Subject: Rope inspection robot for our service crews

Our crews inspect long steel wire ropes on site. Today they do it from a rope access seat, which is slow and puts people at height. We want a robot that climbs the rope, inspects it by magnetic flux leakage and is controlled from the ground.

The rope is 48 mm in diameter, with eight strands and 9.6 kg/m. It may be dry or greased, and it may have lost up to 10 % of its diameter before it is scrapped. Each end has a swaged ferrule 96 mm across, which the robot must meet without damage. The ends can't be undone, so the robot has to go on at mid-rope, by hand and without tools. Opening it on the rope should take no more than 250 N.

Ropes are up to 150 m long. We need 1 m/s up and down, and five full runs a day away from mains power. The record must show broken wires and loss of steel, and place them within 1 m. The electrics should be 24 V class, like our other equipment, and draw no more than 260 W.

Crews carry it to the rope, so 13 kg is the limit. It may occupy 650 mm of rope, and nothing may reach further than 300 mm from the rope's axis, where other structure begins. It works outdoors in rain, dust and grease.

If power fails it must stay where it is. We then bring it down from the ground with a hand winch, and the point where the line is attached must take 500 N.

We expect to buy 60 a year. This is a mid-priced professional instrument. A small machine shop will build it, with hand assembly at the bench. The tooling budget stretches to one small mould.

The designer's answer:

**Holding on to a greased rope**

Grip comes first. I begin with a budget of 10 kg, but the pieces add up to about 11.5 kg, so I size everything for 113 N of weight. I take friction as 0.3 on dry rope and 0.1 on greased rope.

A tether would spare the battery, but 150 m of cable at 100 g/m weighs 15 kg, more than the robot. So it carries its own pack and is commanded by radio.

The obvious layout has four driven wheels and four idlers. At 194 N on each wheel, four driven wheels hold 4 × 194 × 0.1 = 78 N on grease, and the robot slides. All eight wheels are therefore driven, by eight identical units: four above the sensing head and four below, 90° apart. Their grip is 155 N on grease and at least 466 N dry.

Each wheel sits in a forked arm, milled from 6061 aluminium, on a 6 mm shoulder screw. A spring of 2.8 mm wire, about 45 N/mm and pressed 6 mm, gives 272 N. It acts 28 mm from the pivot and the wheel's push acts at 39.3 mm, hence the 194 N.

A second shoulder screw in an oversize hole ends the swing at 5° inward and 9° outward. Inward that is 3.3 mm at the wheel. A rope at its scrap limit uses 2.4 mm, which leaves 0.9 mm for tread wear. But the spring relaxes there, and grip on grease falls to about 111 N, below the weight of 113 N. So each preload screw can be turned in two more turns, 2 mm, which restores 162 N. The crew must do this on greased ropes. It still leaves 3.1 mm of wheel lift.

The tyres are TPU, 47 mm across, with a shallow groove to fit the rope. They are moulded onto knurled aluminium hubs. At 480 a year they are the piece that earns the one mould.

**Reaching one metre a second**

I estimate rolling drag at 47 N, so a climb takes 160 N. A 32 mm planetary gearmotor gives 0.58 N m and 390 rpm at 24 V. Set directly on the axle it would reach only 0.88 m/s on the tyre's 43 mm groove. I fold it alongside the wheel and gear up with 46 teeth driving 36, module 1. One metre a second then needs 348 rpm from the gearmotor. The wheel gets about 0.43 N m after gear losses, which is 20 N at the rope and 160 N for all eight. That equals the demand, with nothing to spare. The current limit allows about 280 N for short efforts, at a lower speed, since the controller slows the motors when the pack gives 260 W.

Tooth load is 42 N at peak, so hard-anodised aluminium gears 6 mm wide see about 19 MPa at the tooth root, against a fatigue strength of about 97 MPa. They run open, so their wear in grit and grease has to be tested.

Each motor has a spring-applied brake of 0.05 N m. Through 16:1 and the gear pair that is 29 N at the rope, or 233 N in all, twice the weight. On greased rope the tyres slip first, so grip sets the limit there. On dry rope the brakes slip under the winch: 233 + 47 − 113 = 167 N draws a dead robot down.

The pack has six lithium cells, 22 V and 5 Ah. A climb at 260 W for 150 s takes 10.8 Wh, so five take 54 of 110 Wh.

**A magnet that wants to touch the rope**

A coil could magnetise the rope, but it would drain the pack and couldn't open with the frame. I use two rings of eight neodymium arcs, joined by a mild steel yoke. To bring the rope's 1,220 mm² of steel to 1.7 T, each ring's 4,290 mm² of pole face must deliver about 0.48 T across an 8 mm gap. That is an estimate to be measured.

A floating head with its own rollers would follow the rope better, but it adds pieces at the tightest place. I fix the head rigidly in the frame and let the drive wheels centre it. Their springs push back with about 92 N/mm. The magnets pull off centre with an estimated 52 N/mm.

An acetal liner stands 4 mm clear of the rope. Twelve Hall sensors, 30° apart, are potted in printed trays between the magnet rings. Distance comes from a separate sprung wheel of 40 mm with a 500-pulse encoder, because driven wheels creep.

**Closing round a rope that has no free end**

Two halves hinge on one side and close with two over-centre latches, each locked by a clip. Two loose halves with screws would need tools and a third hand. Each half has two 6 mm end plates, two 8 mm rails and a 5 mm back plate, all aluminium, laser-cut or milled and screwed together. Tightened for grease, the wheels push a half outward with 4 × 258 × 0.707 = 730 N. About half of that reaches the latches, under 200 N each against a rating of 750 N. The hinge stops at 90°, because at 100° a motor's tail would strike a gear of the other half.

Electronics and battery go in two boxes on opposite faces, so that they balance. A small third box under the front one holds the sensors' amplifiers. At 60 a year a box mould doesn't pay, and the tooling money is spent. The boxes are printed in ASA with 3 mm walls, painted to seal them and closed on foam gaskets. Each of the two large boxes holds a driver board for four motors, whose heat leaves through an aluminium bar to the back plate. Motor leads plug in outside the boxes. Power and signal cables cross on the hinge's axis, so opening bends them without pulling.

**Meeting the ferrule**

A sprung feeler stands out at each end. Its switch opens as the foot starts to move. I estimate 20 mm of travel before the drives act and 23 mm to stop from 1 m/s, so the stroke is 50 mm. The spring absorbs 3.4 J of the robot's 5.75 J, and going down the weight adds 113 N × 0.05 m = 5.65 J, so the drives must do the rest. The foot passes 2.3 mm from the rope, so on that side anything that clears it also clears the liner.

The winch line hangs from an M8 eye on the lower feeler post. The pull acts 24 mm to the side of the post's mid-plane and puts about 84 MPa into its 9 × 12 mm shaft, which yields at about 275 MPa. The two M4 foot screws take up to about 1.4 kN each, against a proof load of 8.5 kN in class 12.9.

**Assembly and service**

Wheels, bearings, motor and gears are built up in each arm first. The upper end plate joins its rails and takes its arms and its post while the frame is open below. Then come the lower plate, back plate and head. The halves are hinged together, and the boxes are mounted and wired last. To change a drive unit, the crew unplugs its lead and takes out the preload screw and two shoulder screws; on one of the eight, a cable tie on the handle is cut as well. A half of the head comes out by two screws reached through the liner.

**Check against the brief**

The model doesn't yet have stronger gearmotors with harder tyres, hand knobs, an overspeed catch, gear covers, feeler feet that reach round the rope, or sealing for the gearmotors and the distance encoder, and all of them hold up its release.

- Mass, 13 kg: estimated at 11.5 kg as modelled. The changes below may add 1.5 kg at most, which makes 128 N of weight; to be weighed with them on.
- Length, 650 mm: met, 548 mm over the feelers.
- Reach from the axis, 300 mm: met with the frame shut, under 250 mm including cable loops. Met while fitting too: with the frame open at 90°, a wide cable loop on the rear half would come out to about 316 mm, so that lead turns back close to its socket and comes out to about 283 mm.
- 1 m/s: to be tested upward on dry rope, since the rated pull only equals the estimated demand and the pack must give about 22 V. With the screws tightened for grease, drag rises and the motors run about a tenth over rated torque. At 13 kg a climb takes 128 + 47 = 175 N on dry rope. On grease drag grows with the wheels' load to 47 × 258 / 194 = 62 N, and the climb takes 190 N: both missed with these motors. That calls for stronger and more efficient gearmotors, which add mass, and for harder tyres that roll more easily; whether they reach 1 m/s within 260 W has to be tested. Going down a greased rope the controller limits it to 0.7 m/s for the last 3 m above the ferrule: missed there. Before that it runs at 1 m/s. But it goes on at mid-rope and doesn't know the ferrule's place until a feeler has met it and set the count, so the first run down is at 0.7 m/s throughout: missed there too. The 3 m leave room for a place that is 1 m out; the distance count on grease has to be tested.
- Range of 150 m: to be tested by radio on site.
- Five runs: met by calculation. At 13 kg on grease a climb at 0.84 m/s takes 150 / 0.84 = 179 s and 12.9 Wh, so five take about 65 of 110 Wh.
- 24 V class: met. 260 W: held by the controller, which reads a current sensor in the return to the pack and slows the motors at 260 W, or 260 / 24.6 = 10.6 A from a full pack; to be tested. Without it, 1 m/s at 13 kg would draw 175 / 160 × 260 = 284 W dry and 190 / 160 × 260 = 309 W on grease, and short efforts at the current limit 8 × 2.4 A × 24.6 V = 472 W from a full pack. The limit costs speed: at 13 kg these motors climb at 260 / 284 = 0.92 m/s at most on dry rope, and at 260 / 309 = 0.84 m/s at most on grease.
- Worn rope: met by calculation when dry, with 3 × 111 = 333 N of grip against 128 N. Worn and greased: to be tested, and possible only with the screws tightened.
- Ferrules: stopping distance to be tested at 13 kg.
- Fitting without tools: to be tested on dry rope, since the latches take up 20 mm and I expect to need 19. Missed on greased rope, where the preload screws and their lock nuts need a spanner. Hand knobs with a click stop must replace their heads and nuts, and be tested for shaking loose. The click has to be worked out: a hand must turn it over against the spring's 258 × 39.3 / 28 = 362 N, and shaking must not.
- Opening force, 250 N: estimated at 220 N, to be tested.
- Holding without power: against 128 N at 13 kg, 155 N by calculation on greased rope of full diameter, and 162 N on a worn one, but there only with the screws tightened. Both rest on a friction of 0.1, to be tested.
- Winch point, 500 N: calculated for post and screws, to be proof-loaded. The eye is rated at 140 kg along its shank but is pulled across it: its maker must confirm 500 N that way, or a swivelling eye must replace it.
- Fault detection, position within 1 m, and sealing: to be tested. The gearmotors with their brakes and encoders, and the distance encoder, stand outside the boxes and have no sealing rating yet: sealed types or covers must be chosen first.
- Price: not costed.

Some weak spots remain. There is no fall arrester, so grip must be tried at hand height before every climb. An overspeed catch that jams on the rope, can be released from the ground so that the winch still works, and jams again if the robot then runs away, must be added, and tested on a worn, greased one; its weight comes off the grip's margin. The open gears can catch fingers and grit. Each pair must get a printed cover that clears the other half's motors at 90°. How has to be worked out: beside the hinge a motor's tail then stands only 2 mm off the face of a gear, too little for a printed wall and its play. Each feeler senses one side of the rope only, so a strand lifted elsewhere is noticed when the wheels stall. A foot that reaches round the rope must be worked out before release. The brakes have no manual release, so on dry rope the winch drags them for up to 150 m. At 0.2 m/s each takes 29 × 0.2 = 5.8 W for 750 s; if a test shows that they overheat or wear, a release must be added.

design.py (build123d, millimetres) builds the pieces and their assembly, and ends with product, the parts list, where each made piece names the folder of its shop programs. Its other words: bodies: what moves as one, the first standing still; joins: how the copies of a body hold; joints: a tree, each at 0 in the pose drawn; stops: copies that meet at the end of a range; couples: gears, screws, belts and cables; followers: pushed along until they touch; springs: their two ends; cables: drawn only; order: each copy with the way it comes from, and how far; show: about six seconds of the product at work; stands: false if it is held, hung or bolted down; mounted: what a wall, door or bench holds; bends: pressed aside as the other moves; yearly: how many are made in a year; spec: the ratings, loads, sizes and flows of such a product; drives: what moves each axis; tools: tool points with their payload. Part 1 of 4:

FILE: design.py
"""Wire rope inspection climber: two hinged halves, eight sprung drive units and a flux-leakage sensing head."""
import math

from build123d import *


# Rope
ROPE_D, ROPE_LENGTH, ROPE_LAY, STRANDS, STRAND_D = 48, 1280, 320, 8, 14
FERRULE_D, FERRULE_H = 96, 25  # the rope's swaged ends, which the feelers meet
MID = 440  # height of the robot's middle; the heights below count from here

# Frame
SPLIT = 0.25  # each half stands this far off the parting plane
FRAME_X, FRAME_Y, FRAME_Z = 66, 76, 39  # rails' outer faces, rails' back edges, end plates' inner faces
RAIL_T, PLATE_T, PLATE_X, PLATE_BORE, BACK_T = 8, 6, 68, 99, 5
RAIL_MID = FRAME_X - RAIL_T / 2
PLATE_SCREWS, BACK_SCREW_Z = (10, 38), 20
RAIL_SLOT = (28, 40, 10)  # middle, length, width
BACK_WAY_D = 27
TAP_DEPTH = 9
HANDLE_Y, HANDLE_PITCH, HANDLE_REACH, HANDLE_BAR, HANDLE_W = 65, 64, 44, 10, 14
SOCKET_Y, SOCKET_Z, SOCKET_D, SOCKET_HOLE, PLUG_ELBOW, PLUG_ANGLE, PLUG_LEG = 54, -14, 16, 16.25, 17, 70, 16
SOCKET_NOSE, SOCKET_BACK, SOCKET_NUT_H = (14, 7), 13, 2.5  # coupling thread and its reach; the moulded back, from the rail's outer face
SENSOR_SOCKETS, SENSOR_SOCKET_D, SENSOR_SOCKET_HOLE, SENSOR_NOSE = ((56, 11), (46, 28)), 10, 10.2, (8, 8.5)  # M8 connectors of both sensor rings
HINGE_X, HINGE_Z, HINGE_OPEN = 74, 24, 90  # at 100 degrees a motor's tail would strike a gear of the other half
LEAF_H, LEAF_T, LEAF_LENGTH, KNUCKLE_D, KNUCKLE_RELIEF, KNUCKLE_PLAY, LEAF_STOP = 19.8, 8, 31, 12, 17.6, 0.05, 13
LEAF_SCREW_Y, LEAF_SCREW_Z = 23, 5
NOTCH_DEPTH, NOTCH_W = 31, 26  # the link cables cross the joint in this notch of both hinge rails, on the hinge's axis
CLAMP_AT, CLAMP_SIZE, CLAMP_SCREW_Z, CLAMP_SQUEEZE = (36, 2), (8, 28, 10), 10.5, 0.2
LINK_D, CLAMP_PITCH = 6, 7  # power link 2 x 1 mm2, signal link 16 x 0.08 mm2
MOTOR_LEAD_D, SENSOR_LEAD_D, RESISTOR_LEAD_D = 5, 4, 4  # 2 x 0.34 + 6 x 0.14 mm2; 8 x 0.05 mm2; 2 x 0.5 mm2 in FEP
LATCH_Y, LATCH_Z, LATCH_OPEN, BAIL_OPEN = 8, 22, 125, 150
LATCH_HOLES, LATCH_REACH, LATCH_PIVOT, CATCH_HOLE, CATCH_PITCH = (22, 25), 25, 8.4, 9.5, 14
BAIL_PIVOT = (-15, 7)  # the lever takes up 20 mm; the springs hold the halves 19 mm open on the rope
SAFETY_AT, SAFETY_POST_D, SAFETY_WIRE, SAFETY_CLIP_LENGTH = (-22, 0, 16.6), 6, 1.6, 36  # a DIN 11024 clip locks each lever down

# Drive unit: r from the rope's axis; in the arm x runs from the axle toward the frame and y outward
UNIT_ANGLES = (225, 315, 45, 135)
AXLE_R, AXLE_Z, ARM_TILT = 45, 98, 25
PIVOT, PIVOT_D, PIVOT_BOSS, BUSH_D, SWING = (48, 10), 6, 7.5, 8, (-5, 9)
FORK_IN, FORK_OUT, PIVOT_GAP, AXLE_BOSS, MOTOR_BOSS = 15, 20, 16, 13.5, 20
WHEEL_SLOT, WHEEL_SLOT_ANGLE, BRIDGE_X, BRIDGE_Y = 24.7, 60, (7, 31), 27
STOP_ARM, STOP_ANGLE, STOP_D, STOP_BOSS, STOP_HOLE_D = 12, 118, 5, 5.5, 7.9  # a screw of the arm in a larger hole of the bracket ends the swing
TYRE_D, TYRE_ROOT_D, TYRE_W, GROOVE_R, HUB_D = 47, 43, 28, 25, 32
HUB_HOLE_D, HUB_HOLE_R = 8, 10  # four holes lighten the hub
AXLE_D, BEARING_D, BEARING_W, BEARING_FLANGE, COLLAR_D = 8, 19, 6, 1.5, 11
BEARING_OUT, BEARING_SEAT_D = FORK_OUT + BEARING_FLANGE, BEARING_D - 0.01
BEARING_IN = BEARING_OUT - BEARING_W
AXLE_TAIL, CLIP_GROOVE_D, CLIP_GROOVE_W = 24, 7.6, 1.1  # DIN 471 circlip 8
KEY_W, KEY_LENGTH, KEY_DEPTH, FLAT_DEPTH = 2, 16, 1.2, 0.5  # DIN 6885 key
KEYWAY_TO, FLAT_FROM, CLIP_GROOVE_Z = AXLE_D / 2 + KEY_W - KEY_DEPTH + 0.2, BEARING_OUT + 1, 0.2 - BEARING_OUT - CLIP_GROOVE_W
JOURNAL_D, SPACER_BORE, SPACER_H = AXLE_D - 0.01, AXLE_D + 0.1, BEARING_IN - TYRE_W / 2 - 0.05
MODULE, MOTOR_TEETH, WHEEL_TEETH, BACKLASH, GEAR_W = 1, 46, 36, 0.2, 6  # hard anodising takes 0.05 of the backlash
GEAR_HUB_D, GEAR_HUB_H, GEAR_HUB_CONE, SET_SCREW_Z, SET_SCREW_D, SET_SCREW_LENGTH = 17, 8, 1, 4.5, 4, 5
CENTRES, MOTOR_ANGLE = MODULE * (MOTOR_TEETH + WHEEL_TEETH) / 2, 106
GEAR_FACE = BEARING_OUT + GEAR_HUB_H + GEAR_W
MOTOR_D, MOTOR_SHAFT_D, MOTOR_SPIGOT_D, MOTOR_PCD, BRAKE_D, ENCODER_D, LEAD_ANGLE = 32, 6, 19, 26, 33.5, 31, -70
MOTOR_STACK = (0, 6, 34, 36, 68, 77, 82)  # gearhead flange, gearhead, motor flange, motor, brake, encoder
SCREW_X, SCREW_HEAD, SCREW_LENGTH, SCREW_TRAVEL, LOCK_NUT_H = 20, 82, 50, 12, 5.2
BRACKET_W, BRACKET_FOOT, BRACKET_SCREWS, BRACKET_SEAT, BRACKET_EAR = 13.8, (50.5, 86), (55, 65.5), 1, (50, 56)
BRACKET_SEAT_W = BRACKET_W + 0.2
BRACKET_INNER_R = 5.5
SLEEVE_D, SLEEVE_TOP, SLEEVE_FLANGE_D, SLEEVE_FLANGE_H = 9, 60.5, 11, 1.5
SLEEVE_SEAT_D, SLEEVE_H = SLEEVE_D + 0.04, SLEEVE_TOP - BRACKET_EAR[0]
SPRING_FLOOR, SPRING_D, SPRING_WIRE, SPRING_FITTED, SPRING_FREE, SPRING_COILS, SPRING_POCKET_D = 24, 19, 2.8, 22, 28, 3.25, 19.6
SEAT_BRIM, SEAT_CUP_D, SEAT_BORE, SEAT_LIFT, SEAT_NOSE = 1.5, 8.4, 6.3, 4.2, 0.8
SEAT_SPIGOT, SEAT_RECESS_D = (13.2, 2.5), 11.5  # centres the spring; takes the sleeve's flange
SEAT_Y = SPRING_FLOOR + SPRING_FITTED
SEAT_TRAVEL = BRACKET_EAR[0] - SEAT_Y - SEAT_BRIM
SEAT_FLOOR = SCREW_HEAD - SCREW_LENGTH - SEAT_Y

# Cable ties of gearmotor 8's long lead
TIE_W, TIE_T, TIE_HEAD = 3.6, 1.1, (4.5, 6, 6)
MOTOR_TIE_Z, MOTOR_TIE_ANGLE, HANDLE_TIE_X = -62, 0, 23  # from the gearhead's face; from the handle's foot
TIED_TO_MOTOR = ((BRAKE_D + MOTOR_LEAD_D) / 2, 0)
TIED_TO_HANDLE = ((0, (HANDLE_W + MOTOR_LEAD_D) / 2), ((HANDLE_BAR + MOTOR_LEAD_D) / 2, 0))  # the lead runs out behind the handle's leg and back under it

# Sensing head
YOKE_R, YOKE_BORE_R, YOKE_Z, YOKE_FLAT = 47, 40, 60, 46
MAGNET_R, MAGNET_H, MAGNET_ARC, MAGNET_PITCH = (32, 41), 24, 40, 44  # 1.7 T in the rope's steel across 8 mm of gap
LINER_R, LINER_FLANGE, LINER_FLARE = (28, 30), 4, 3  # 4 mm round the rope: what passes the feelers passes the liner too
LINER_SCREW_R, LINER_SCREW_ANGLES = 44, (8, 172)  # a key reaches the screws at the parting face
PRINT_PLAY, POCKET_ARC, CAGE_FLOOR = 0.2, 40.8, 4
MOUNT_Z, MOUNT_THREAD, MOUNT_ACROSS, MOUNT_DEPTH, MOUNT_WAY_D = 17.5, 6, 10, 13, 14  # the head's screws go in through the liner
TRAY_ARC, TRAY_Z, TRAY_WALL, RING_Z, RING_ARC = 170, (-10, 7), 1, -2.4, 164
TRAY_R = (LINER_R[1] + PRINT_PLAY, YOKE_BORE_R)
RING_R = (TRAY_R[0] + TRAY_WALL + PRINT_PLAY, TRAY_R[1] - TRAY_WALL - PRINT_PLAY)
GLAND_D, GLAND_Z, GLAND_ACROSS, GLAND_H, SENSOR_LEAD_Y = 8, 3, 11, 12, 35  # each ring's lead is soldered in at that y and leaves by an M8 gland
PCB_T = 1.6

# Boxes: x across, y up the rope, z from the back outward
BOX_W, BOX_H, BOX_DEPTH, BOX_Z, BOX_WALL, BOX_CORNER, LID_H = 120, 130, 60, -15, 3, 3, 12
BOX_RIM = BOX_DEPTH - LID_H
LID_SCREW_INSET, LID_POST_D, LID_COUNTERBORE = 5.5, 10, (6.5, 6)
GASKET_T, GASKET_SEAT, GASKET_LIP = 2, 1.4, 1  # closed-cell foam, which a printed lid can squeeze between its screws
SEAL_T, SEAL_FITTED = 1, 0.8  # rubber washers under switch, aerial and charge socket
BOX_SCREWS = [(x, y) for x in (-36, 36) for y in (-16, 46)]
LINK_WAY, WAY_D, LINK_PITCH, LEAD_PITCH, LEAD_TURN = (44, 8), 22, 8, 11, 60  # a cable passes with its plug on, and a split grommet shuts round it
PANEL_D, PANEL_HOLE, PANEL_NOSE, PANEL_BACK, PANEL_PLUG_END, ANGLED_LEG = 12, 12.3, 10, 8, 36, 20  # 12 mm circular connectors of the outside leads
LEAD_DEPTH, FRONT_LEADS, REAR_LEADS, SIDE_LEAD, LOW_LEAD_X, LOW_LEAD_DEPTHS = 34, (2, 36), (-10, 12), (22, 37), -35, (18, 37)
FLOOR_LEAD, COUNTER_LEAD, DATA_AT = (8, -52), (-20, 26), (-8, 24)
RED_PLUG, RED_PLUG_LENGTH, SWITCH_AT = (43, 35), 54, (-30, 53)
AERIAL_AT, STOP_AT, CHARGE_AT = (-42, 22), (24, 33), (-4, 36)
BOARD_Z = 10
DRIVER_AT, DRIVER_SIZE, DRIVER_HOLES = (0, 38), (96, 44), (88, 14)
HEAT_BAR, HEAT_BAR_AT, HEAT_SCREW_X, HEAT_PAD_T = (76, 12, 8), (0, MOUNT_Z - BOX_Z), 24, 2.5  # under the four bridges
HEAT_WINDOW, FRAME_SEAL_W = (HEAT_BAR[0] + 1, HEAT_BAR[1] + 1), 2.5
RESISTOR_X, RESISTOR_SIZE, RESISTOR_PITCH, RESISTOR_TAB, RESISTOR_LEAD = -19, (20, 70, 12), 62, 2, (4, 9)
CONTROL_AT, CONTROL_SIZE, CONTROL_HOLES = (0, -15), (64, 56), (56, 48)
MOTOR_PLUGS = [(x, -16) for x in (-35.4, -11.8, 11.8, 35.4)]
SIGNAL_PLUG, COUNT_PLUG, BUMPER_PLUGS = (-3, 9), (-34, 9), ((-24.5, 9), (-17, 9))
INLET_PLUG, OUTLET_PLUG, RELAY_PLUG, RESISTOR_PLUG = (22, 8.5), (34, 8.5), (-19, 17), (11.5, 10)
MATED_H, MATED_POWER_H = 10, 18  # a lead bends only above its plug on a board: JST XH, PH and PHD; XT30 and JST VH
CONTROL_PLUGS = {"front": (-12, 22), "rear": (12, 22), "amplifier": (-12, -23), "switch": (-27.5, 8), "aerial": (27.5, -14), "data": (22, 5)}
PACK_AT, PACK_SIZE, PACK_RIB, PAD_T = (14, -23.8), (66, 76, 44), 6, 6
RELAY_AT, FUSE_AT = (-48, -12), (-30, -12)
AMP_BOX_AT, AMP_BOX_TURN, AMP_BOX_SIZE, AMP_WALL, AMP_LID_T, AMP_NOTCH = (-18, -116), 8, (80, 52, 21), 3, 4, (14, 2)
AMP_HOLE_AT, AMP_HOLE_D, AMP_HOLE_DEPTH = (-33, 20), 2.5, 2
AMP_POST_INSET, AMP_POST_D, AMP_SEAL = 5, 8, (13, 9)
AMP_WINDOW_AT, AMP_WINDOW, AMP_PLUG_PITCH = (-1.5, 3), (22, 20), 9  # both plugs go in from inside the control box
AMP_BOARD_SIZE, AMP_BOARD_HOLES, AMP_BOARD_Z = (60, 42), (53, 35), 7

# Measuring wheel and bumpers: y outward from the rope, z along it
POST_X, POST_T, POST_Y, POST_FOOT, POST_SCREWS = 5, 12, (54, 63), 73, (58.5, 68.5)
POST_WAIST = 116  # from this height a motor's tail swings in behind the post
METER_D, METER_RIM_D, METER_W, METER_Z, METER_PIVOT, METER_SWING, METER_ARM_T = 40, 32, 8, 183, (60, 157), 10, 5.8
METER_Y = ROPE_D / 2 + METER_D / 2 - 0.5  # the tread is pressed 0.5
METER_PIVOT_D, METER_PIN_D, METER_HUB_D, METER_HUB_H = 5, 3, 12, 6
METER_SPRING_Y, METER_SHELF, METER_SPRING = 76, 150, (6, 0.8, 14, 19, 7)  # outside, wire, fitted, free, coils
COUNTER_D, COUNTER_H, COUNTER_BOSS_D, COUNTER_PCD, COUNTER_SHAFT_D = 25, 26, 9, 18, 4
# A feeler trips on what stands 2.3 mm off the rope, before a wheel's lift or the liner's play is used up. Its spring is the buffer: 15 to 120 N, 3.4 J.
# Going down, the robot runs 20 mm until the drives act; it stops in 23 mm more from 1 m/s, and on a greased rope in 17 mm from 0.7 m/s, the limit there as it nears the ferrule.
FEELER_Y, FEELER_STROKE, FEELER_GUIDE, FEELER_NOSE, FEELER_ROD = 37, 50, (174, 189), 6.5, 80
FEELER_COLLAR, FEELER_FOOT, FEELER_STEM, FEELER_TAP_DEPTH = (20, 3), (22, 4), (15, 20), 11.5  # diameter and length of each
GUIDE_SEAT, GUIDE_FLANGE, GUIDE_SPIGOT, GUIDE_BORE = (BUSH_D + 0.05, 6), (19, 3), (FEELER_STEM[0], 8), 6.1
FEELER_SPRING = (19, 1.8, GUIDE_SPIGOT[1] + FEELER_STROKE + FEELER_STEM[1], 85, 10)  # outside, wire, fitted, free, coils
BUSH_FLANGE = 1
COLLAR_TOP, FEELER_SEAT = FEELER_GUIDE[0] - BUSH_FLANGE, FEELER_GUIDE[1] + GUIDE_FLANGE[1]
FEELER_SHOULDER = FEELER_SEAT + GUIDE_SPIGOT[1] + FEELER_STROKE
FEELER_REACH = FEELER_SEAT + FEELER_SPRING[2] + FEELER_FOOT[1]
EYE_AT, EYE_THREAD, EYE_COLLAR_D = (66, 179), 8, 20  # DIN 580 eye on the lower post: a winch line hangs from it below all motors and leads
BUMPER_PITCH, BUMPER_T, BUMPER_TAP_DEPTH = 9.5, 6.4, 7
BUMPER_LEVER = (12, 10.5)  # the lever's tip, which the feeler's collar holds 2 mm in; it lets go as the feeler starts to move
BUMPER_AT = (FEELER_Y + BUMPER_LEVER[0], COLLAR_TOP + BUMPER_LEVER[1])

UP = (Align.CENTER, Align.CENTER, Align.MIN)
DOWN = (Align.CENTER, Align.CENTER, Align.MAX)
CUT = Mode.SUBTRACT
PRESS, LEAD_IN = 0.02, 0.3  # comes off the seats of pressed pins; chamfer at the mouth of a seat
CLEARANCE = {3: 3.4, 4: 4.5, 5: 5.5, 6: 6.6}
TAPPING_HOLE, TAPPING_PILOT = 3.2, 2.3  # for tapping screws 2.9
SUNK_HEAD = 2.24  # ISO 10642 head, in diameters


def polar(radius, angle, about=(0, 0)):
    return about[0] + radius * math.cos(math.radians(angle)), about[1] + radius * math.sin(math.radians(angle))


def corners(width, height, about=(0, 0)):
    return [(about[0] + x * width / 2, about[1] + y * height / 2) for x in (-1, 1) for y in (-1, 1)]


def facing(point, direction):
    """A place at point whose z looks along direction."""
    return Plane(point, z_dir=direction).location


def belt(*circles):
    """The outline that a belt takes round circles (centre, radius), listed counter-clockwise."""
    spans = []
    for (a, ra), (b, rb) in zip(circles, circles[1:] + circles[:1]):
        normal = math.degrees(math.atan2(b[1] - a[1], b[0] - a[0]) - math.acos((ra - rb) / math.dist(a, b)))
        spans.append((polar(ra, normal, a), polar(rb, normal, b), normal))
    edges = []
    for (centre, radius), before, after in zip(circles, spans[-1:] + spans[:-1], spans):
        crown = polar(radius, before[2] + (after[2] - before[2]) % 360 / 2, centre)
        edges += [Edge.make_three_point_arc(before[1], crown, after[0]), Edge.make_line(after[0], after[1])]
    return Face(Wire(edges))


def at_corners(sketch, *points):
    return [sketch.vertices().sort_by_distance((*point, 0))[0] for point in points]


def turned(*profile):
    """A solid of revolution about z from its (radius, z) outline."""
    with BuildPart(mode=Mode.PRIVATE) as piece:
        with BuildSketch(Plane.XZ):
            Polygon(*profile, align=None)
        revolve(axis=Axis.Z)
    return piece.part


def ring(outside, inside, z0, z1):
    return turned((inside / 2, z0), (outside / 2, z0), (outside / 2, z1), (inside / 2, z1))


def lead_in(d):
    """The chamfer at the mouth of a bore that lies below z = 0."""
    return turned((0, 0), (d / 2 + LEAD_IN, 0), (d / 2 - LEAD_IN, -2 * LEAD_IN), (0, -2 * LEAD_IN))


def hexagon(across, z0, z1):
    """A hexagon with chamfered corners, as on nuts and bolt heads."""
    corner = across / math.sqrt(3)
    edge = (corner - across / 2) * 0.8
    with BuildPart(mode=Mode.PRIVATE) as piece:
        with BuildSketch(Plane.XY.offset(z0)):
            RegularPolygon(corner, 6)
        extrude(amount=z1 - z0)
        add(turned((0, z0), (across / 2 - 0.1, z0), (corner + 0.1, z0 + edge), (corner + 0.1, z1 - edge), (across / 2 - 0.1, z1), (0, z1)), mode=Mode.INTERSECT)
    return piece.part


def sector(radii, arc, middle=90):
    with BuildSketch(mode=Mode.PRIVATE) as face:
        with BuildLine():
            arcs = [CenterArc((0, 0), radius, middle - arc / 2, arc) for radius in radii]
            for end in (0, 1):
                Line(arcs[0] @ end, arcs[1] @ end)
        make_face()
    return face.sketch


MOTOR_AT = polar(CENTRES, MOTOR_ANGLE)
MOTOR_SCREWS = [polar(MOTOR_PCD / 2, 45 + 90 * k) for k in range(4)]
STOP_SCREW_AT = polar(STOP_ARM, STOP_ANGLE, PIVOT)
STOP_HOLE_AT = polar(STOP_ARM, STOP_ANGLE - sum(SWING) / 2, PIVOT)
PLATE_OUT = FRAME_Z + PLATE_T
BOX_Y = FRAME_Y + BACK_T
LID_SCREWS = corners(BOX_W - 2 * LID_SCREW_INSET, BOX_H - 2 * LID_SCREW_INSET)
AMP_POSTS = corners(AMP_BOX_SIZE[0] - 2 * AMP_POST_INSET, AMP_BOX_SIZE[1] - 2 * AMP_POST_INSET)
AMP_RIM = AMP_BOX_SIZE[2] - AMP_LID_T


# ---------------------------------------------------------------- frame

def plate_holes():
    """Rail screws, bracket screws and post screws of an end plate."""
    return ([(x, y) for x in (-RAIL_MID, RAIL_MID) for y in PLATE_SCREWS],
            [polar(r, angle) for angle in (45, 135) for r in BRACKET_SCREWS],
            [(POST_X, y) for y in POST_SCREWS])


def end_plate_outline():
    with BuildSketch() as outline:
        with Locations((0, SPLIT)):
            Rectangle(2 * PLATE_X, FRAME_Y - SPLIT, align=(Align.CENTER, Align.MIN))
        Circle(PLATE_BORE / 2, mode=CUT)
        fillet(outline.vertices(), 1)
    return outline.sketch


def make_end_plate():
    rail_screws, bracket_screws, post_screws = plate_holes()
    with BuildPart() as plate:
        extrude(end_plate_outline(), PLATE_T)
        with BuildSketch(Plane.XY.offset(PLATE_T)):  # seats that clock the pivot brackets
            with PolarLocations(FRAME_Y, 2, 45, 180):
                Rectangle(FRAME_Y, BRACKET_SEAT_W)
        extrude(amount=-BRACKET_SEAT, mode=CUT)
        with Locations(*[(x, y, PLATE_T) for x, y in rail_screws]):
            CounterSinkHole(CLEARANCE[4] / 2, SUNK_HEAD * 4 / 2, counter_sink_angle=90)
        with Locations(*bracket_screws, *post_screws):
            Hole(CLEARANCE[4] / 2)
    return plate.part


LEAF_TAPS = [(LEAF_SCREW_Y, z + dz) for z in (-HINGE_Z, HINGE_Z) for dz in (-LEAF_SCREW_Z, LEAF_SCREW_Z)]
LATCH_TAPS = [(LATCH_Y + LATCH_HOLES[0], z + side * LATCH_HOLES[1] / 2) for z in (-LATCH_Z, LATCH_Z) for side in (-1, 1)]
CATCH_TAPS = [(LATCH_REACH - LATCH_Y + CATCH_HOLE, z + dz) for z in (-LATCH_Z, LATCH_Z) for dz in (-CATCH_PITCH / 2, CATCH_PITCH / 2)]
HANDLE_HOLES = [(HANDLE_Y, -HANDLE_PITCH / 2), (HANDLE_Y, HANDLE_PITCH / 2)]
CLAMP_SCREWS = [(0, -CLAMP_SCREW_Z), (0, CLAMP_SCREW_Z)]
CLAMP_WAYS = {"power": CLAMP_PITCH / 2, "signal": -CLAMP_PITCH / 2}
FRONT_CLAMP_HOLES, REAR_CLAMP_HOLES = [[(CLAMP_AT[0], side * CLAMP_AT[1] + y) for _, y in CLAMP_SCREWS] for side in (-1, 1)]
SENSOR_HOLES = [(y, -z) for y, z in SENSOR_SOCKETS]
RAILS = {  # threads and plain holes, by diameter
    "front hinge": ({4: LEAF_TAPS}, {SOCKET_HOLE: [(SOCKET_Y, -SOCKET_Z)], SENSOR_SOCKET_HOLE: SENSOR_HOLES, TAPPING_HOLE: FRONT_CLAMP_HOLES}),
    "rear hinge": ({4: LEAF_TAPS}, {TAPPING_HOLE: REAR_CLAMP_HOLES}),
    "catch": ({4: CATCH_TAPS}, {SOCKET_HOLE: [(SOCKET_Y, SOCKET_Z)]}),
    "latch": ({4: LATCH_TAPS}, {}),
}
RAIL_EDGE_TAPS = [*[facing((x, side * FRAME_Z, RAIL_T / 2), (0, side, 0)) for side in (-1, 1) for x in PLATE_SCREWS],
                  *[facing((FRAME_Y, y, RAIL_T / 2), (1, 0, 0)) for y in (-BACK_SCREW_Z, BACK_SCREW_Z)]]


def rail_outline(kind):
    with BuildSketch() as outline:
        with Locations((SPLIT, 0)):
            Rectangle(FRAME_Y - SPLIT, 2 * FRAME_Z, align=(Align.MIN, Align.CENTER))
        if kind == "latch":
            with Locations((RAIL_SLOT[0], 0)):
                SlotOverall(*RAIL_SLOT[1:], mode=CUT)
        if "hinge" in kind:
            RectangleRounded(2 * NOTCH_DEPTH, NOTCH_W, BRACKET_INNER_R, mode=CUT)
    return outline.sketch


def rail(kind):
    """x runs from the parting plane to the back, y along the rope, z outward."""
    threads, holes = RAILS[kind]
    outline = rail_outline(kind)
    with BuildPart() as bar:
        extrude(outline, RAIL_T)
        for d, places in {**threads, **holes, CLEARANCE[5]: HANDLE_HOLES}.items():
            with Locations(*places):
                Hole(d / 2)
        with Locations(*RAIL_EDGE_TAPS):
            add(blind_thread(4, TAP_DEPTH), mode=CUT)
    return bar.part


def blind_thread(d, depth):
    """A tapped hole below z = 0, with the drill's run-on."""
    core = {2: 1.6, 3: 2.5, 4: 3.3, 5: 4.2}[d] / 2
    return turned((0, 0), (d / 2, 0), (d / 2, -depth), (core, -depth), (core, -depth - 1.5), (0, -depth - 1.5 - 0.36 * core))


def make_front_hinge_rail():
    return rail("front hinge")


def make_rear_hinge_rail():
    return rail("rear hinge")


def make_catch_rail():
    return rail("catch")


def make_latch_rail():
    return rail("latch")


def make_cable_clamp():
    """Presses both link cables against the inside of a hinge rail, which lies on z = 0."""
    length, width, height = CLAMP_SIZE
    with BuildPart() as clamp:
        with BuildSketch(Plane.YZ):
            Rectangle(width, height, align=(Align.CENTER, Align.MAX))
            with Locations(*[(y, 0) for y in CLAMP_WAYS.values()]):
                SlotOverall(2 * (LINK_D - CLAMP_SQUEEZE), LINK_D, rotation=90, mode=CUT)
        extrude(amount=length / 2, both=True)
        with Locations(*CLAMP_SCREWS):
            Hole(TAPPING_PILOT / 2)
    return clamp.part


BACK_SCREWS = corners(2 * RAIL_MID, 2 * BACK_SCREW_Z)
BACK_MOUNTS = [(0, -MOUNT_Z), (0, MOUNT_Z)]
HEAT_SCREWS = [(-HEAT_SCREW_X, 0), (HEAT_SCREW_X, 0)]
RESISTOR_SCREWS = [(0, -RESISTOR_PITCH / 2), (0, RESISTOR_PITCH / 2)]
BACK_TAPS = [*[(x, y + BOX_Z) for x, y in BOX_SCREWS], *[(x, MOUNT_Z) for x, _ in HEAT_SCREWS], *[(RESISTOR_X, y) for _, y in RESISTOR_SCREWS]]
BACK_WAYS = [(side * LINK_WAY[0], LINK_WAY[1] + BOX_Z) for side in (-1, 1)]


def back_plate_outline():
    with BuildSketch() as outline:
        RectangleRounded(2 * PLATE_X, 2 * PLATE_OUT, 3)
        with Locations(*BACK_WAYS):
            Circle(BACK_WAY_D / 2, mode=CUT)
    return outline.sketch


def make_back_plate():
    with BuildPart() as plate:
        extrude(back_plate_outline(), BACK_T)
        for d, places in ((4, BACK_SCREWS), (MOUNT_THREAD, BACK_MOUNTS)):
            with Locations(*[(x, y, BACK_T) for x, y in places]):
                CounterSinkHole(CLEARANCE[d] / 2, SUNK_HEAD * d / 2, counter_sink_angle=90)
        with Locations(*BACK_TAPS):
            Hole(2)
    return plate.part


LEAF_HOLES = [facing((FRAME_X - HINGE_X + LEAF_T, LEAF_SCREW_Y, z), (1, 0, 0)) for z in (-LEAF_SCREW_Z, LEAF_SCREW_Z)]


def leaf_outline():
    back, heel = FRAME_X - HINGE_X, LEAF_STOP + 2
    with BuildSketch() as outline:
        Polygon((0, 0), polar(LEAF_STOP, HINGE_OPEN / 2), (KNUCKLE_D / 2, heel), (back + LEAF_T, heel), (back + LEAF_T, LEAF_LENGTH),
                (back, LEAF_LENGTH), (back, KNUCKLE_D / 2 + 1), align=None)
        Circle(KNUCKLE_D / 2)
        roots = [v for v in outline.vertices() if abs(math.hypot(v.X, v.Y) - KNUCKLE_D / 2) < 0.01 and v.Y > 1]
        fillet([*roots, *at_corners(outline, (back + LEAF_T, heel))], 3.1)
    return outline.sketch


def make_hinge_leaf():
    """Two of these, one turned over, make a hinge; their stop faces meet when the frame is open."""
    with BuildPart() as leaf:
        extrude(leaf_outline(), LEAF_H / 2, both=True)
        with Locations((0, 0, -KNUCKLE_PLAY)):
            Cylinder(KNUCKLE_RELIEF / 2, LEAF_H, align=UP, mode=CUT)
        Hole(PIVOT_D / 2)
        with Locations(facing((0, 0, -LEAF_H / 2), (0, 0, -1))):
            add(lead_in(PIVOT_D), mode=CUT)
        with Locations(*LEAF_HOLES):
            Hole(CLEARANCE[4] / 2)
    return leaf.part


def make_handle():
    half = (HANDLE_PITCH + HANDLE_BAR) / 2
    with BuildPart() as handle:
        with BuildSketch() as outline:
            Rectangle(HANDLE_REACH, 2 * half, align=(Align.MIN, Align.CENTER))
            chamfer(outline.vertices().group_by(Axis.X)[-1], 6)
            RectangleRounded(2 * (HANDLE_REACH - HANDLE_BAR), 2 * (half - HANDLE_BAR), 4, mode=CUT)
        extrude(amount=HANDLE_W / 2, both=True)
        chamfer([e for e in handle.edges().filter_by(Plane.XY) if e.center().X > 0.1], 1)
        with Locations(*[facing((0, y, 0), (-1, 0, 0)) for _, y in HANDLE_HOLES]):
            Cylinder(2.5, 12, align=DOWN, mode=CUT)
    return handle.part


def cable_tie(head, *bundle):
    """A strap drawn tight round circles (centre, radius); its head stands so far out on -x."""
    outside, inside = belt(*[(at, radius + TIE_T) for at, radius in bundle]), belt(*bundle)
    with BuildPart() as tie:
        extrude(outside, TIE_W / 2, both=True)
        with Locations((-head - TIE_T / 2, 0)):
            Box(*TIE_HEAD, align=(Align.MAX, Align.CENTER, Align.CENTER))
        extrude(inside, TIE_W / 2, both=True, mode=CUT)
    return tie.part


def make_long_cable_tie():
    return cable_tie(MOTOR_D / 2, ((0, 0), MOTOR_D / 2), (TIED_TO_MOTOR, MOTOR_LEAD_D / 2))


def make_short_cable_tie():
    leg, (out, back) = [(at, 1) for at in corners(HANDLE_BAR - 2, HANDLE_W - 2)], [(at, MOTOR_LEAD_D / 2) for at in TIED_TO_HANDLE]
    return cable_tie(HANDLE_BAR / 2, leg[1], leg[0], leg[2], back, out)


def make_latch_base():
    with BuildPart() as base:
        with BuildSketch():
            with Locations((5, 0)):
                Rectangle(LATCH_HOLES[0] + 5, 14.3, align=(Align.MAX, Align.CENTER))
            with Locations((-LATCH_HOLES[0], 0)):
                SlotCenterToCenter(LATCH_HOLES[1], 8.6, rotation=90)
        extrude(amount=1.2)
        with BuildSketch(Plane.XZ):
            with Locations((0, LATCH_PIVOT)):
                Circle(5)
            Rectangle(10, LATCH_PIVOT, align=(Align.CENTER, Align.MIN))
        extrude(amount=7.15, both=True)
        with Locations((0, 0, 1.2)):
            Box(15, 11.9, 20, align=UP, mode=CUT)
        with Locations(*[(-LATCH_HOLES[0], side * LATCH_HOLES[1] / 2) for side in (-1, 1)]):
            Hole(2.15)
        with Locations(SAFETY_AT[:2]):
            Cylinder(SAFETY_POST_D / 2, SAFETY_AT[2] + 3.4, align=UP)
        with Locations(facing(SAFETY_AT, (1, 0, 0))):
            Cylinder(SAFETY_WIRE / 2 + 0.2, 2 * SAFETY_POST_D, mode=CUT)
        with Locations(facing((0, 0, LATCH_PIVOT), (0, 1, 0))):
            add(turned((0, -9.2), (2.4, -9.2), (2.4, -8.6), (1.5, -8.6), (1.5, 8.6), (2.4, 8.6), (2.4, 9.2), (0, 9.2)))
    return base.part


def make_latch_lever():
    top = LATCH_PIVOT + 6.6
    with BuildPart() as lever:
        extrude(Plane.XZ * belt(((0, LATCH_PIVOT), 6.6), ((-34, top - 1.2), 1.2), (BAIL_PIVOT, 4)), 8.5, both=True)
        with Locations((0, 0, top - 1.2)):
            Box(100, 14.6, 30, align=DOWN, mode=CUT)
        Box(20, 14.6, 40, align=(Align.MIN, Align.CENTER, Align.CENTER), mode=CUT)
        with Locations((SAFETY_AT[0] - 1, 0, top)):
            Box(SAFETY_POST_D + 5, SAFETY_POST_D + 1, 4, mode=CUT)
        with BuildSketch(Plane.XZ):  # finger tab
            Polygon((-33, top - 1.2), (-33, top), (-40, top), (-47, top + 2.4), (-47, top + 1.2), (-40, top - 1.2), align=None)
        extrude(amount=8.5, both=True)
        with Locations(facing((0, 0, LATCH_PIVOT), (0, 1, 0)), facing((BAIL_PIVOT[0], 0, BAIL_PIVOT[1]), (0, 1, 0))):
            Hole(1.55)
    return lever.part


def make_latch_bail():
    (x, z), side, reach = BAIL_PIVOT, 11, LATCH_REACH + 1.7
    with BuildPart() as bail:
        with BuildLine():
            path = FilletPolyline((x, -7.3, z), (x, -side, z), (reach, -side, z), (reach, side, z), (x, side, z), (x, 7.3, z), radius=2)
        with BuildSketch(Plane((x, -7.3, z), z_dir=(0, 1, 0))):
            Circle(1.5)
        sweep(path=path)
    return bail.part


def make_safety_clip():
    """The straight leg goes through the latch's post, which stands at the origin; the waved leg grips it."""
    grip, loop, bend, y = (SAFETY_POST_D + SAFETY_WIRE) / 2 + 0.05, 2.4 * SAFETY_WIRE, 2 * SAFETY_WIRE, 3.2 * SAFETY_WIRE
    x = math.sqrt((grip + bend) ** 2 - y ** 2)
    back = -x - math.sqrt((bend + loop) ** 2 - (y - loop) ** 2)
    to_loop, to_grip, tip = loop / (loop + bend), grip / (grip + bend), SAFETY_CLIP_LENGTH + back - loop - SAFETY_WIRE / 2
    with BuildPart() as clip:
        with BuildLine() as wire:
            leg = Line((tip, 0), (back, 0))
            for end in ((back - to_loop * (x + back), loop + to_loop * (y - loop)), (-to_grip * x, to_grip * y), (to_grip * x, to_grip * y),
                        (x + 0.77 * bend, y - 0.64 * bend)):
                leg = TangentArc(leg @ 1, end, tangent=leg % 1)
        with BuildSketch(Plane((tip, 0, 0), z_dir=(-1, 0, 0))):
            Circle(SAFETY_WIRE / 2)
        sweep(path=wire.line)
    return clip.part


def make_catch_plate():
    with BuildPart() as plate:
        Box(15, 25, 1.2, align=(Align.MIN, Align.CENTER, Align.MIN))
        fillet(plate.edges().filter_by(Axis.Z), 1.8)
        with BuildSketch(Plane.XZ):
            Polygon((-1.2, 0), (0.5, 0), (0.5, 1.2), (0, 1.2), (0, 8.4), (2.4, 11.4), (1.5, 12.2), (-1.2, 8.8), align=None)
        extrude(amount=6.25, both=True)
        with Locations((CATCH_HOLE, -CATCH_PITCH / 2), (CATCH_HOLE, CATCH_PITCH / 2)):
            Hole(2.15)
    return plate.part


def make_eye_bolt():
    with BuildPart() as eye:
        add(turned(*shank(EYE_THREAD, 13), (EYE_THREAD / 2, 0), (EYE_COLLAR_D / 2, 0), (EYE_COLLAR_D / 2, 2.7), (2.2, 6), (0, 6)))
        with Locations(Location((0, 0, 18), (90, 0, 0))):
            Torus(14, 4)
    return eye.part


# ---------------------------------------------------------------- drive unit

def arm_outlines():
    """The fork, and the longer cheek that carries the gearmotor."""
    axle, pivot, stop = ((0, 0), AXLE_BOSS), (PIVOT, PIVOT_BOSS), (STOP_SCREW_AT, STOP_BOSS)
    bridge = [((BRIDGE_X[1] - 3, BRIDGE_Y - 3), 3), ((BRIDGE_X[0] + 3, BRIDGE_Y - 3), 3)]
    return belt(axle, pivot, stop, *bridge), belt(axle, pivot, stop, (MOTOR_AT, MOTOR_BOSS))


def make_wheel_arm():
    fork, cheek = arm_outlines()
    with BuildPart() as arm:
        extrude(Pos(0, 0, -FORK_OUT) * fork, FORK_OUT + FORK_IN, dir=(0, 0, 1))
        extrude(Pos(0, 0, FORK_IN) * cheek, FORK_OUT - FORK_IN, dir=(0, 0, 1))
        with Locations(Location((*polar(WHEEL_SLOT, WHEEL_SLOT_ANGLE), 0), WHEEL_SLOT_ANGLE)):
            Box(60, 150, 2 * FORK_IN, align=(Align.MAX, Align.CENTER, Align.CENTER), mode=CUT)
        with Locations((BRIDGE_X[1], 0)):
            Box(40, 100, PIVOT_GAP, align=(Align.MIN, Align.CENTER, Align.CENTER), mode=CUT)
        Hole(BEARING_SEAT_D / 2)  # K7 seats of both 698 bearings
        with Locations(MOTOR_AT):  # face of a 32 mm gearhead: H7 spigot, four M3
            Hole(MOTOR_SPIGOT_D / 2)
            with Locations(*MOTOR_SCREWS):
                Hole(CLEARANCE[3] / 2)
        for d, at in ((PIVOT_D, PIVOT), (STOP_D, STOP_SCREW_AT)):  # two shoulder screws, which go in from either side
            with Locations(at):
                Hole(d / 2)
            with Locations(*[facing((*at, side * FORK_OUT), (0, 0, side)) for side in (-1, 1)]):
                add(lead_in(d), mode=CUT)
        for d, at, z, way_out in ((BEARING_D, (0, 0), FORK_OUT, 1), (BEARING_D, (0, 0), -FORK_OUT, -1), (MOTOR_SPIGOT_D, MOTOR_AT, FORK_IN, -1)):
            with Locations(facing((*at, z), (0, 0, way_out))):
                add(lead_in(d), mode=CUT)
        with Locations(facing((SCREW_X, SPRING_FLOOR, 0), (0, 1, 0))):
            Cylinder(SPRING_POCKET_D / 2, BRIDGE_Y, align=UP, mode=CUT)
    return arm.part


# The bracket is drawn with x along its foot, outward, and y away from the end plate; this is where the arm lies in it.
FOOT_Z = PLATE_OUT - BRACKET_SEAT
ARM_IN_BRACKET = Location((AXLE_R, AXLE_Z - FOOT_Z, 0), ARM_TILT - 90)


def in_bracket(x, y):
    place = (ARM_IN_BRACKET * Pos(x, y)).position
    return place.X, place.Y


BRACKET_TAPS = [facing((r, 0, 0), (0, -1, 0)) for r in BRACKET_SCREWS]
SLEEVE_HOLE = ARM_IN_BRACKET * facing((SCREW_X, BRACKET_EAR[1], 0), (0, 1, 0))


def bracket_outline():
    throat = BRIDGE_X[1] + 5
    hollow = [in_bracket(throat - 3, BRACKET_EAR[0]), in_bracket(throat, BRACKET_EAR[0] - 6)]
    proud = [in_bracket(throat + 2, BRACKET_EAR[1]), in_bracket(SCREW_X - 7, BRACKET_EAR[1]), in_bracket(SCREW_X - 7, BRACKET_EAR[0]),
             in_bracket(throat, PIVOT[1] - 2), (BRACKET_FOOT[0], 14)]
    with BuildSketch() as outline:
        Polygon((BRACKET_FOOT[0], 0), (BRACKET_FOOT[1], 0), *proud[:3], *hollow, *proud[3:], align=None)
        fillet(at_corners(outline, *hollow), BRACKET_INNER_R)
        fillet(at_corners(outline, proud[0], *proud[3:]), 4)
        fillet(at_corners(outline, *proud[1:3]), 1)
    return outline.sketch


def make_pivot_bracket():
    with BuildPart() as bracket:
        extrude(bracket_outline(), BRACKET_W / 2, both=True)
        with Locations(in_bracket(*PIVOT)):
            Hole(BUSH_D / 2)
        with Locations(*[facing((*in_bracket(*PIVOT), side * BRACKET_W / 2), (0, 0, side)) for side in (-1, 1)]):
            add(lead_in(BUSH_D), mode=CUT)
        with Locations(in_bracket(*STOP_HOLE_AT)):
            Hole(STOP_HOLE_D / 2)
        with Locations(SLEEVE_HOLE):
            Cylinder(SLEEVE_D / 2, BRACKET_EAR[1] - BRACKET_EAR[0] + 0.5, align=DOWN, mode=CUT)
        with Locations(*BRACKET_TAPS):
            add(blind_thread(4, TAP_DEPTH), mode=CUT)
    return bracket.part


def make_screw_sleeve():
    """Knurled and pressed into the bracket from inside; M6 for the preload screw."""
    r, top = SLEEVE_SEAT_D / 2, SLEEVE_H
    with BuildPart() as sleeve:
        add(turned((3, -SLEEVE_FLANGE_H), (SLEEVE_FLANGE_D / 2, -SLEEVE_FLANGE_H), (SLEEVE_FLANGE_D / 2, 0), (r, 0), (r, top - LEAD_IN), (r - LEAD_IN, top), (3, top)))
    return sleeve.part


def make_spring_seat():
    """The brim bears on the spring and the screw's tip on the cup's floor; the cup limits how far the spring is pressed."""
    tip, cup, spigot, step = SEAT_LIFT - SPRING_FITTED, SEAT_CUP_D / 2, SEAT_SPIGOT[0] / 2, -SEAT_SPIGOT[1]
    with BuildPart() as seat:
        add(turned((0, tip), (cup - SEAT_NOSE, tip), (cup, tip + SEAT_NOSE), (cup, step), (spigot - SEAT_NOSE, step), (spigot, step + SEAT_NOSE), (spigot, 0),
                   (SPRING_D / 2, 0), (SPRING_D / 2, SEAT_BRIM), (0, SEAT_BRIM)))
        with Locations((0, 0, SEAT_BRIM)):
            Cylinder(SEAT_BORE / 2, SEAT_BRIM - SEAT_FLOOR, align=DOWN, mode=CUT)
            Cylinder(SEAT_RECESS_D / 2, SLEEVE_FLANGE_H, align=DOWN, mode=CUT)
    return seat.part


def coil(outside, wire, length):
    with BuildPart() as spring:
        add(ring(outside, outside - 2 * wire, 0, length))
    return spring.part


def make_preload_spring():
    return coil(SPRING_D, SPRING_WIRE, SPRING_FITTED)


def hub_blank():
    r, end = HUB_D / 2, TYRE_W / 2
    return turned((AXLE_D / 2, LEAD_IN - end), (AXLE_D / 2 + LEAD_IN, -end), (r, -end), (r, end), (AXLE_D / 2 + LEAD_IN, end), (AXLE_D / 2, end - LEAD_IN))


HUB_HOLES = [polar(HUB_HOLE_R, 45 + 90 * k) for k in range(4)]


def make_wheel_hub():
    """The rim is knurled to key the tyre."""
    with BuildPart() as hub:
        add(hub_blank())
        with Locations(*HUB_HOLES):
            Hole(HUB_HOLE_D / 2)
        Box(KEYWAY_TO, KEY_W, TYRE_W, align=(Align.MIN, Align.CENTER, Align.CENTER), mode=CUT)
    return hub.part


def make_tyre():
    with BuildPart() as tyre:
        with BuildSketch(Plane.XZ) as section:
            with Locations((HUB_D / 2, 0)):
                Rectangle((TYRE_D - HUB_D) / 2, TYRE_W, align=(Align.MIN, Align.CENTER))
            fillet(section.vertices().group_by(Axis.X)[-1], 1.5)
            with Locations((TYRE_ROOT_D / 2 + GROOVE_R, 0)):
                Circle(GROOVE_R, mode=CUT)
        revolve(axis=Axis.Z)
    return tyre.part


def make_axle():
    r, collar = JOURNAL_D / 2, COLLAR_D / 2
    with BuildPart() as axle:
        add(turned((0, -AXLE_TAIL), (r - LEAD_IN, -AXLE_TAIL), (r, LEAD_IN - AXLE_TAIL), (r, TYRE_W / 2), (collar, TYRE_W / 2), (collar, BEARING_IN),
                   (r, BEARING_IN), (r, GEAR_FACE - LEAD_IN), (r - LEAD_IN, GEAR_FACE), (0, GEAR_FACE)))
        add(ring(COLLAR_D, CLIP_GROOVE_D, CLIP_GROOVE_Z, CLIP_GROOVE_Z + CLIP_GROOVE_W), mode=CUT)
        with BuildSketch(Plane.YZ.offset(AXLE_D / 2 - KEY_DEPTH)):
            SlotOverall(KEY_LENGTH, KEY_W, rotation=90)
        extrude(amount=KEY_W, mode=CUT)
        with Locations((AXLE_D / 2 - FLAT_DEPTH, 0, FLAT_FROM)):  # flat for the gear's set screw
            Box(2, AXLE_D, GEAR_FACE, align=(Align.MIN, Align.CENTER, Align.MIN), mode=CUT)
    return axle.part


def make_axle_spacer():
    with BuildPart() as spacer:
        add(ring(COLLAR_D, SPACER_BORE, 0, SPACER_H))
    return spacer.part


def gear_blank(teeth, bore):
    tip, hub, top = MODULE * (teeth + 2) / 2, GEAR_HUB_D / 2, GEAR_HUB_H + GEAR_W
    return turned((bore / 2 + LEAD_IN, 0), (COLLAR_D / 2, 0), (hub, GEAR_HUB_CONE), (hub, GEAR_HUB_H), (tip, GEAR_HUB_H), (tip, top), (bore / 2 + LEAD_IN, top),
                  (bore / 2, top - LEAD_IN), (bore / 2, LEAD_IN))


def spur_gear(teeth, bore):
    """Involute teeth of 20 degrees, one of them on +x; the set screw lies along +x."""
    pitch, pressure = MODULE * teeth / 2, math.radians(20)
    base, root, tip = pitch * math.cos(pressure), pitch - 1.25 * MODULE, pitch + MODULE
    involute = lambda angle: math.tan(angle) - angle
    half = lambda r: math.degrees((math.pi * MODULE - BACKLASH) / (4 * pitch) + involute(pressure) - involute(math.acos(min(base / r, 1))))
    with BuildPart() as gear:
        add(gear_blank(teeth, bore))
        with BuildSketch(Plane.XY.offset(GEAR_HUB_H)):
            with BuildLine(mode=Mode.PRIVATE) as gap:
                flanks = [ThreePointArc(*[polar(r, side * (180 / teeth - half(r))) for r in (root, pitch, tip + 0.1)]) for side in (-1, 1)]
                for end in (0, 1):
                    Line(flanks[0] @ end, flanks[1] @ end)
            with PolarLocations(0, teeth, 180 / teeth):
                add(Face(gap.wire()))
        extrude(amount=GEAR_W, dir=(0, 0, 1), mode=CUT)
        with Locations(facing((0, 0, SET_SCREW_Z), (1, 0, 0))):
            Cylinder(SET_SCREW_D / 2, GEAR_HUB_D, align=UP, mode=CUT)
    return gear.part


def make_motor_gear():
    return spur_gear(MOTOR_TEETH, MOTOR_SHAFT_D)


def make_wheel_gear():
    return spur_gear(WHEEL_TEETH, AXLE_D)


def motor_section(k, d, edge=0.3):
    with BuildPart() as section:
        with Locations((0, 0, -MOTOR_STACK[k])):
            Cylinder(d / 2, MOTOR_STACK[k + 1] - MOTOR_STACK[k], align=DOWN)
        chamfer(section.edges().filter_by(GeomType.CIRCLE), edge)
    return section.part


def make_gearhead_flange():
    with BuildPart() as flange:
        add(motor_section(0, MOTOR_D))
        Cylinder(MOTOR_SPIGOT_D / 2 - 0.02, 2, align=UP)
        Hole(MOTOR_SHAFT_D / 2 + 0.05)
        with Locations(*MOTOR_SCREWS):
            Hole(1.5)
    return flange.part


def make_gearhead():
    return motor_section(1, MOTOR_D)


def make_motor_flange():
    return motor_section(2, MOTOR_D, 0.2)


def make_motor():
    return motor_section(3, MOTOR_D)


def make_motor_brake():
    return motor_section(4, BRAKE_D, 0.5)


def make_motor_encoder():
    with BuildPart() as cap:
        add(motor_section(5, ENCODER_D, 0.8))
        with Locations((-4, -4, -MOTOR_STACK[6]), (4, 4, -MOTOR_STACK[6])):
            Cylinder(1.5, 1, align=UP, mode=CUT)
    return cap.part


def make_gearmotor_shaft():
    r, root, end = MOTOR_SHAFT_D / 2 - 0.005, 0.1 - MOTOR_STACK[1], GEAR_FACE - FORK_IN
    with BuildPart() as shaft:
        add(turned((0, root), (r, root), (r, end - 0.4), (MOTOR_SHAFT_D / 2 - 0.4, end), (0, end)))
        with Locations((MOTOR_SHAFT_D / 2 - FLAT_DEPTH, 0, end - 12)):
            Box(2, MOTOR_SHAFT_D, 20, align=(Align.MIN, Align.CENTER, Align.MIN), mode=CUT)
    return shaft.part

def make_bearing_outer_ring():
    r, body = BEARING_D / 2, BEARING_FLANGE - BEARING_W
    return turned((5.8, body), (r - 0.3, body), (r, body + 0.3), (r, 0), (r + 1.5, 0), (r + 1.5, BEARING_FLANGE), (r - 1, BEARING_FLANGE),
                  (r - 1, BEARING_FLANGE - 0.3), (5.8, BEARING_FLANGE - 0.3))


def make_bearing_inner_ring():
    return ring(11.5, AXLE_D, BEARING_FLANGE - BEARING_W, BEARING_FLANGE)


def make_pivot_bush():
    return turned((3.02, -5), (BUSH_D / 2 - 0.3, -5), (BUSH_D / 2, -4.5), (BUSH_D / 2, 0), (6, 0), (6, BUSH_FLANGE), (3.02, BUSH_FLANGE))


def make_key():
    with BuildPart() as key:
        with BuildSketch(Plane.YZ):
            SlotOverall(KEY_LENGTH, KEY_W, rotation=90)
        extrude(amount=KEY_W)
    return key.part


def make_circlip():
    with BuildPart() as clip:
        with BuildSketch():
            with Locations((0.4, 0)):
                Circle(5)
            with Locations((-5, -1.8), (-5, 1.8)):
                Circle(1.5)
                Circle(0.6, mode=CUT)
            Circle(CLIP_GROOVE_D / 2, mode=CUT)
            Rectangle(10, 0.8, align=(Align.MAX, Align.CENTER), mode=CUT)
        extrude(amount=0.8)
    return clip.part


# ---------------------------------------------------------------- sensing head

LINER_SCREWS = [polar(LINER_SCREW_R, angle) for angle in LINER_SCREW_ANGLES]
MAGNET_ANGLES = [90 + MAGNET_PITCH * (k - 1.5) for k in range(4)]
POLE_Z, CARRIER_SCREW_Z = YOKE_Z - MAGNET_H, (TRAY_Z[0] + RING_Z) / 2
GLAND_AT = facing((0, YOKE_FLAT, GLAND_Z), (0, 1, 0))
YOKE_MOUNTS, LINER_WAYS = [[facing((0, r, z), (0, -1, 0)) for z in (-MOUNT_Z, MOUNT_Z)] for r in (YOKE_BORE_R, LINER_R[0])]
YOKE_TAPS, YOKE_TAP_DEPTH = [facing((x, y, side * YOKE_Z), (0, 0, side)) for side in (-1, 1) for x, y in LINER_SCREWS], 8


def yoke_ring():
    return turned((MAGNET_R[1], -YOKE_Z), (YOKE_R, -YOKE_Z), (YOKE_R, YOKE_Z), (MAGNET_R[1], YOKE_Z), (MAGNET_R[1], POLE_Z), (YOKE_BORE_R, POLE_Z),
                  (YOKE_BORE_R, -POLE_Z), (MAGNET_R[1], -POLE_Z))


def make_yoke_half():
    with BuildPart() as yoke:
        add(yoke_ring())
        split(bisect_by=Plane.XZ.offset(-SPLIT), keep=Keep.BOTTOM)
        split(bisect_by=Plane.XZ.offset(-YOKE_FLAT), keep=Keep.TOP)
        with Locations(*[place * Pos(0, 0, 1) for place in YOKE_MOUNTS]):  # the cone runs on into the curved bore
            CounterSinkHole(CLEARANCE[MOUNT_THREAD] / 2, SUNK_HEAD * MOUNT_THREAD / 2 + 1, counter_sink_angle=90)
        for d, z in ((GLAND_D, GLAND_Z), (TAPPING_HOLE, CARRIER_SCREW_Z)):
            with Locations(facing((0, YOKE_FLAT, z), (0, 1, 0))):
                Hole(d / 2)
        with Locations(*YOKE_TAPS):
            add(blind_thread(3, YOKE_TAP_DEPTH), mode=CUT)
    return yoke.part


def make_magnet():
    with BuildPart() as magnet:
        extrude(sector((MAGNET_R[0] + 0.05, MAGNET_R[1] - 0.05), MAGNET_ARC, 0), MAGNET_H, dir=(0, 0, 1))
    return magnet.part


def make_magnet_cage():
    """Its ribs keep four magnets of like pole apart; floor, wall and end ribs cover them."""
    inside, foot, rim = LINER_R[1] + PRINT_PLAY, YOKE_BORE_R - PRINT_PLAY, MAGNET_R[1] - PRINT_PLAY
    bottom, top = POLE_Z - CAGE_FLOOR, YOKE_Z - PRINT_PLAY
    with BuildPart() as cage:
        add(turned((inside, bottom), (foot, bottom), (foot, POLE_Z), (rim, POLE_Z + 2 * (rim - foot)), (rim, top), (inside, top)))
        split(bisect_by=Plane.XZ.offset(-SPLIT), keep=Keep.BOTTOM)
        with BuildSketch(Plane.XY.offset(POLE_Z)):
            for angle in MAGNET_ANGLES:
                add(sector((MAGNET_R[0] - PRINT_PLAY, YOKE_R), POCKET_ARC, angle))
        extrude(amount=MAGNET_H, dir=(0, 0, 1), mode=CUT)
    return cage.part


def liner_spool():
    end = YOKE_Z + LINER_FLANGE
    half = [(LINER_R[1], YOKE_Z), (YOKE_R, YOKE_Z), (YOKE_R, end), (LINER_R[0] + LINER_FLARE, end), (LINER_R[0], end - LINER_FLARE)]
    return turned(*half, *[(r, -z) for r, z in reversed(half)])


def make_liner_half():
    """Guards the magnets from the rope; its flanges shut them in."""
    with BuildPart() as liner:
        add(liner_spool())
        split(bisect_by=Plane.XZ.offset(-SPLIT), keep=Keep.BOTTOM)
        with Locations(*LINER_SCREWS):
            Hole(CLEARANCE[3] / 2)
        with Locations(*LINER_WAYS):
            Hole(MOUNT_WAY_D / 2)
    return liner.part


def tray_room():
    return Pos(0, 0, RING_Z) * sector((TRAY_R[0] + TRAY_WALL, TRAY_R[1] - TRAY_WALL), RING_ARC + 1)


def make_sensor_carrier():
    """A tray, in which the board and the end of its lead are potted."""
    with BuildPart() as carrier:
        extrude(Pos(0, 0, TRAY_Z[0]) * sector(TRAY_R, TRAY_ARC), TRAY_Z[1] - TRAY_Z[0], dir=(0, 0, 1))
        extrude(tray_room(), TRAY_Z[1] - RING_Z, dir=(0, 0, 1), mode=CUT)
        with Locations(GLAND_AT):
            Cylinder((SENSOR_LEAD_D + PRINT_PLAY) / 2, YOKE_FLAT - SENSOR_LEAD_Y, align=DOWN, mode=CUT)
        with Locations(facing((0, YOKE_BORE_R, CARRIER_SCREW_Z), (0, 1, 0))):
            Hole(TAPPING_PILOT / 2)
    return carrier.part


def make_sensor_board():
    with BuildPart() as board:
        extrude(sector(RING_R, RING_ARC), PCB_T, dir=(0, 0, 1))
    return board.part


def make_potting():
    with BuildPart() as resin:
        extrude(Pos(0, 0, PCB_T) * tray_room(), TRAY_Z[1] - RING_Z - PCB_T, dir=(0, 0, 1))
        with Locations(GLAND_AT):
            Cylinder(SENSOR_LEAD_D / 2, YOKE_FLAT - SENSOR_LEAD_Y, align=DOWN, mode=CUT)
    return resin.part


def make_sensor_gland():
    r = GLAND_ACROSS / 2
    with BuildPart() as gland:
        add(turned(*shank(GLAND_D, 5), (GLAND_D / 2, 0), (r - 1, 0), (r - 1, GLAND_H - 2), (r - 2.5, GLAND_H), (0, GLAND_H)))
        add(hexagon(GLAND_ACROSS, 0, 3))
        add(hexagon(GLAND_ACROSS, 5, GLAND_H - 2))
        Hole(SENSOR_LEAD_D / 2)
    return gland.part


def make_head_standoff():
    length = FRAME_Y - YOKE_FLAT
    with BuildPart() as standoff:
        add(hexagon(MOUNT_ACROSS, 0, length))
        with Locations(facing((0, 0, 0), (0, 0, -1)), (0, 0, length)):
            Cylinder(MOUNT_THREAD / 2, MOUNT_DEPTH, align=DOWN, mode=CUT)
    return standoff.part


# ---------------------------------------------------------------- boxes

def wall(side, along, depth):
    """A place on the outside of a box's wall, looking outward."""
    x, y = {"top": (0, 1), "bottom": (0, -1), "+x": (1, 0), "-x": (-1, 0)}[side]
    return facing((x * BOX_W / 2 if x else along, y * BOX_H / 2 if y else along, depth), (x, y, 0))


AMP_IN_BOX = Plane((AMP_BOX_AT[0], -BOX_H / 2 - AMP_BOX_SIZE[2], -AMP_BOX_AT[1] - BOX_Y), (1, 0, 0), (0, 1, 0)).location * Rot(0, 0, AMP_BOX_TURN)
# Sockets of the gearmotors 5, 6 and 2, the distance encoder and USB; then of the gearmotors 7, 8, 3 and 4, and the lower and the upper bumper
FRONT_PORTS = [*[wall("top", x, LEAD_DEPTH) for x in FRONT_LEADS], Pos(*FLOOR_LEAD) * Rot(180, 0, 0), wall("top", *COUNTER_LEAD), wall("+x", *DATA_AT)]
REAR_PORTS = [wall("top", REAR_LEADS[1], LEAD_DEPTH), *[wall(side, *SIDE_LEAD) for side in ("+x", "-x")],
              *[wall("bottom", LOW_LEAD_X, depth) for depth in LOW_LEAD_DEPTHS[::-1]], wall("top", REAR_LEADS[0], LEAD_DEPTH)]
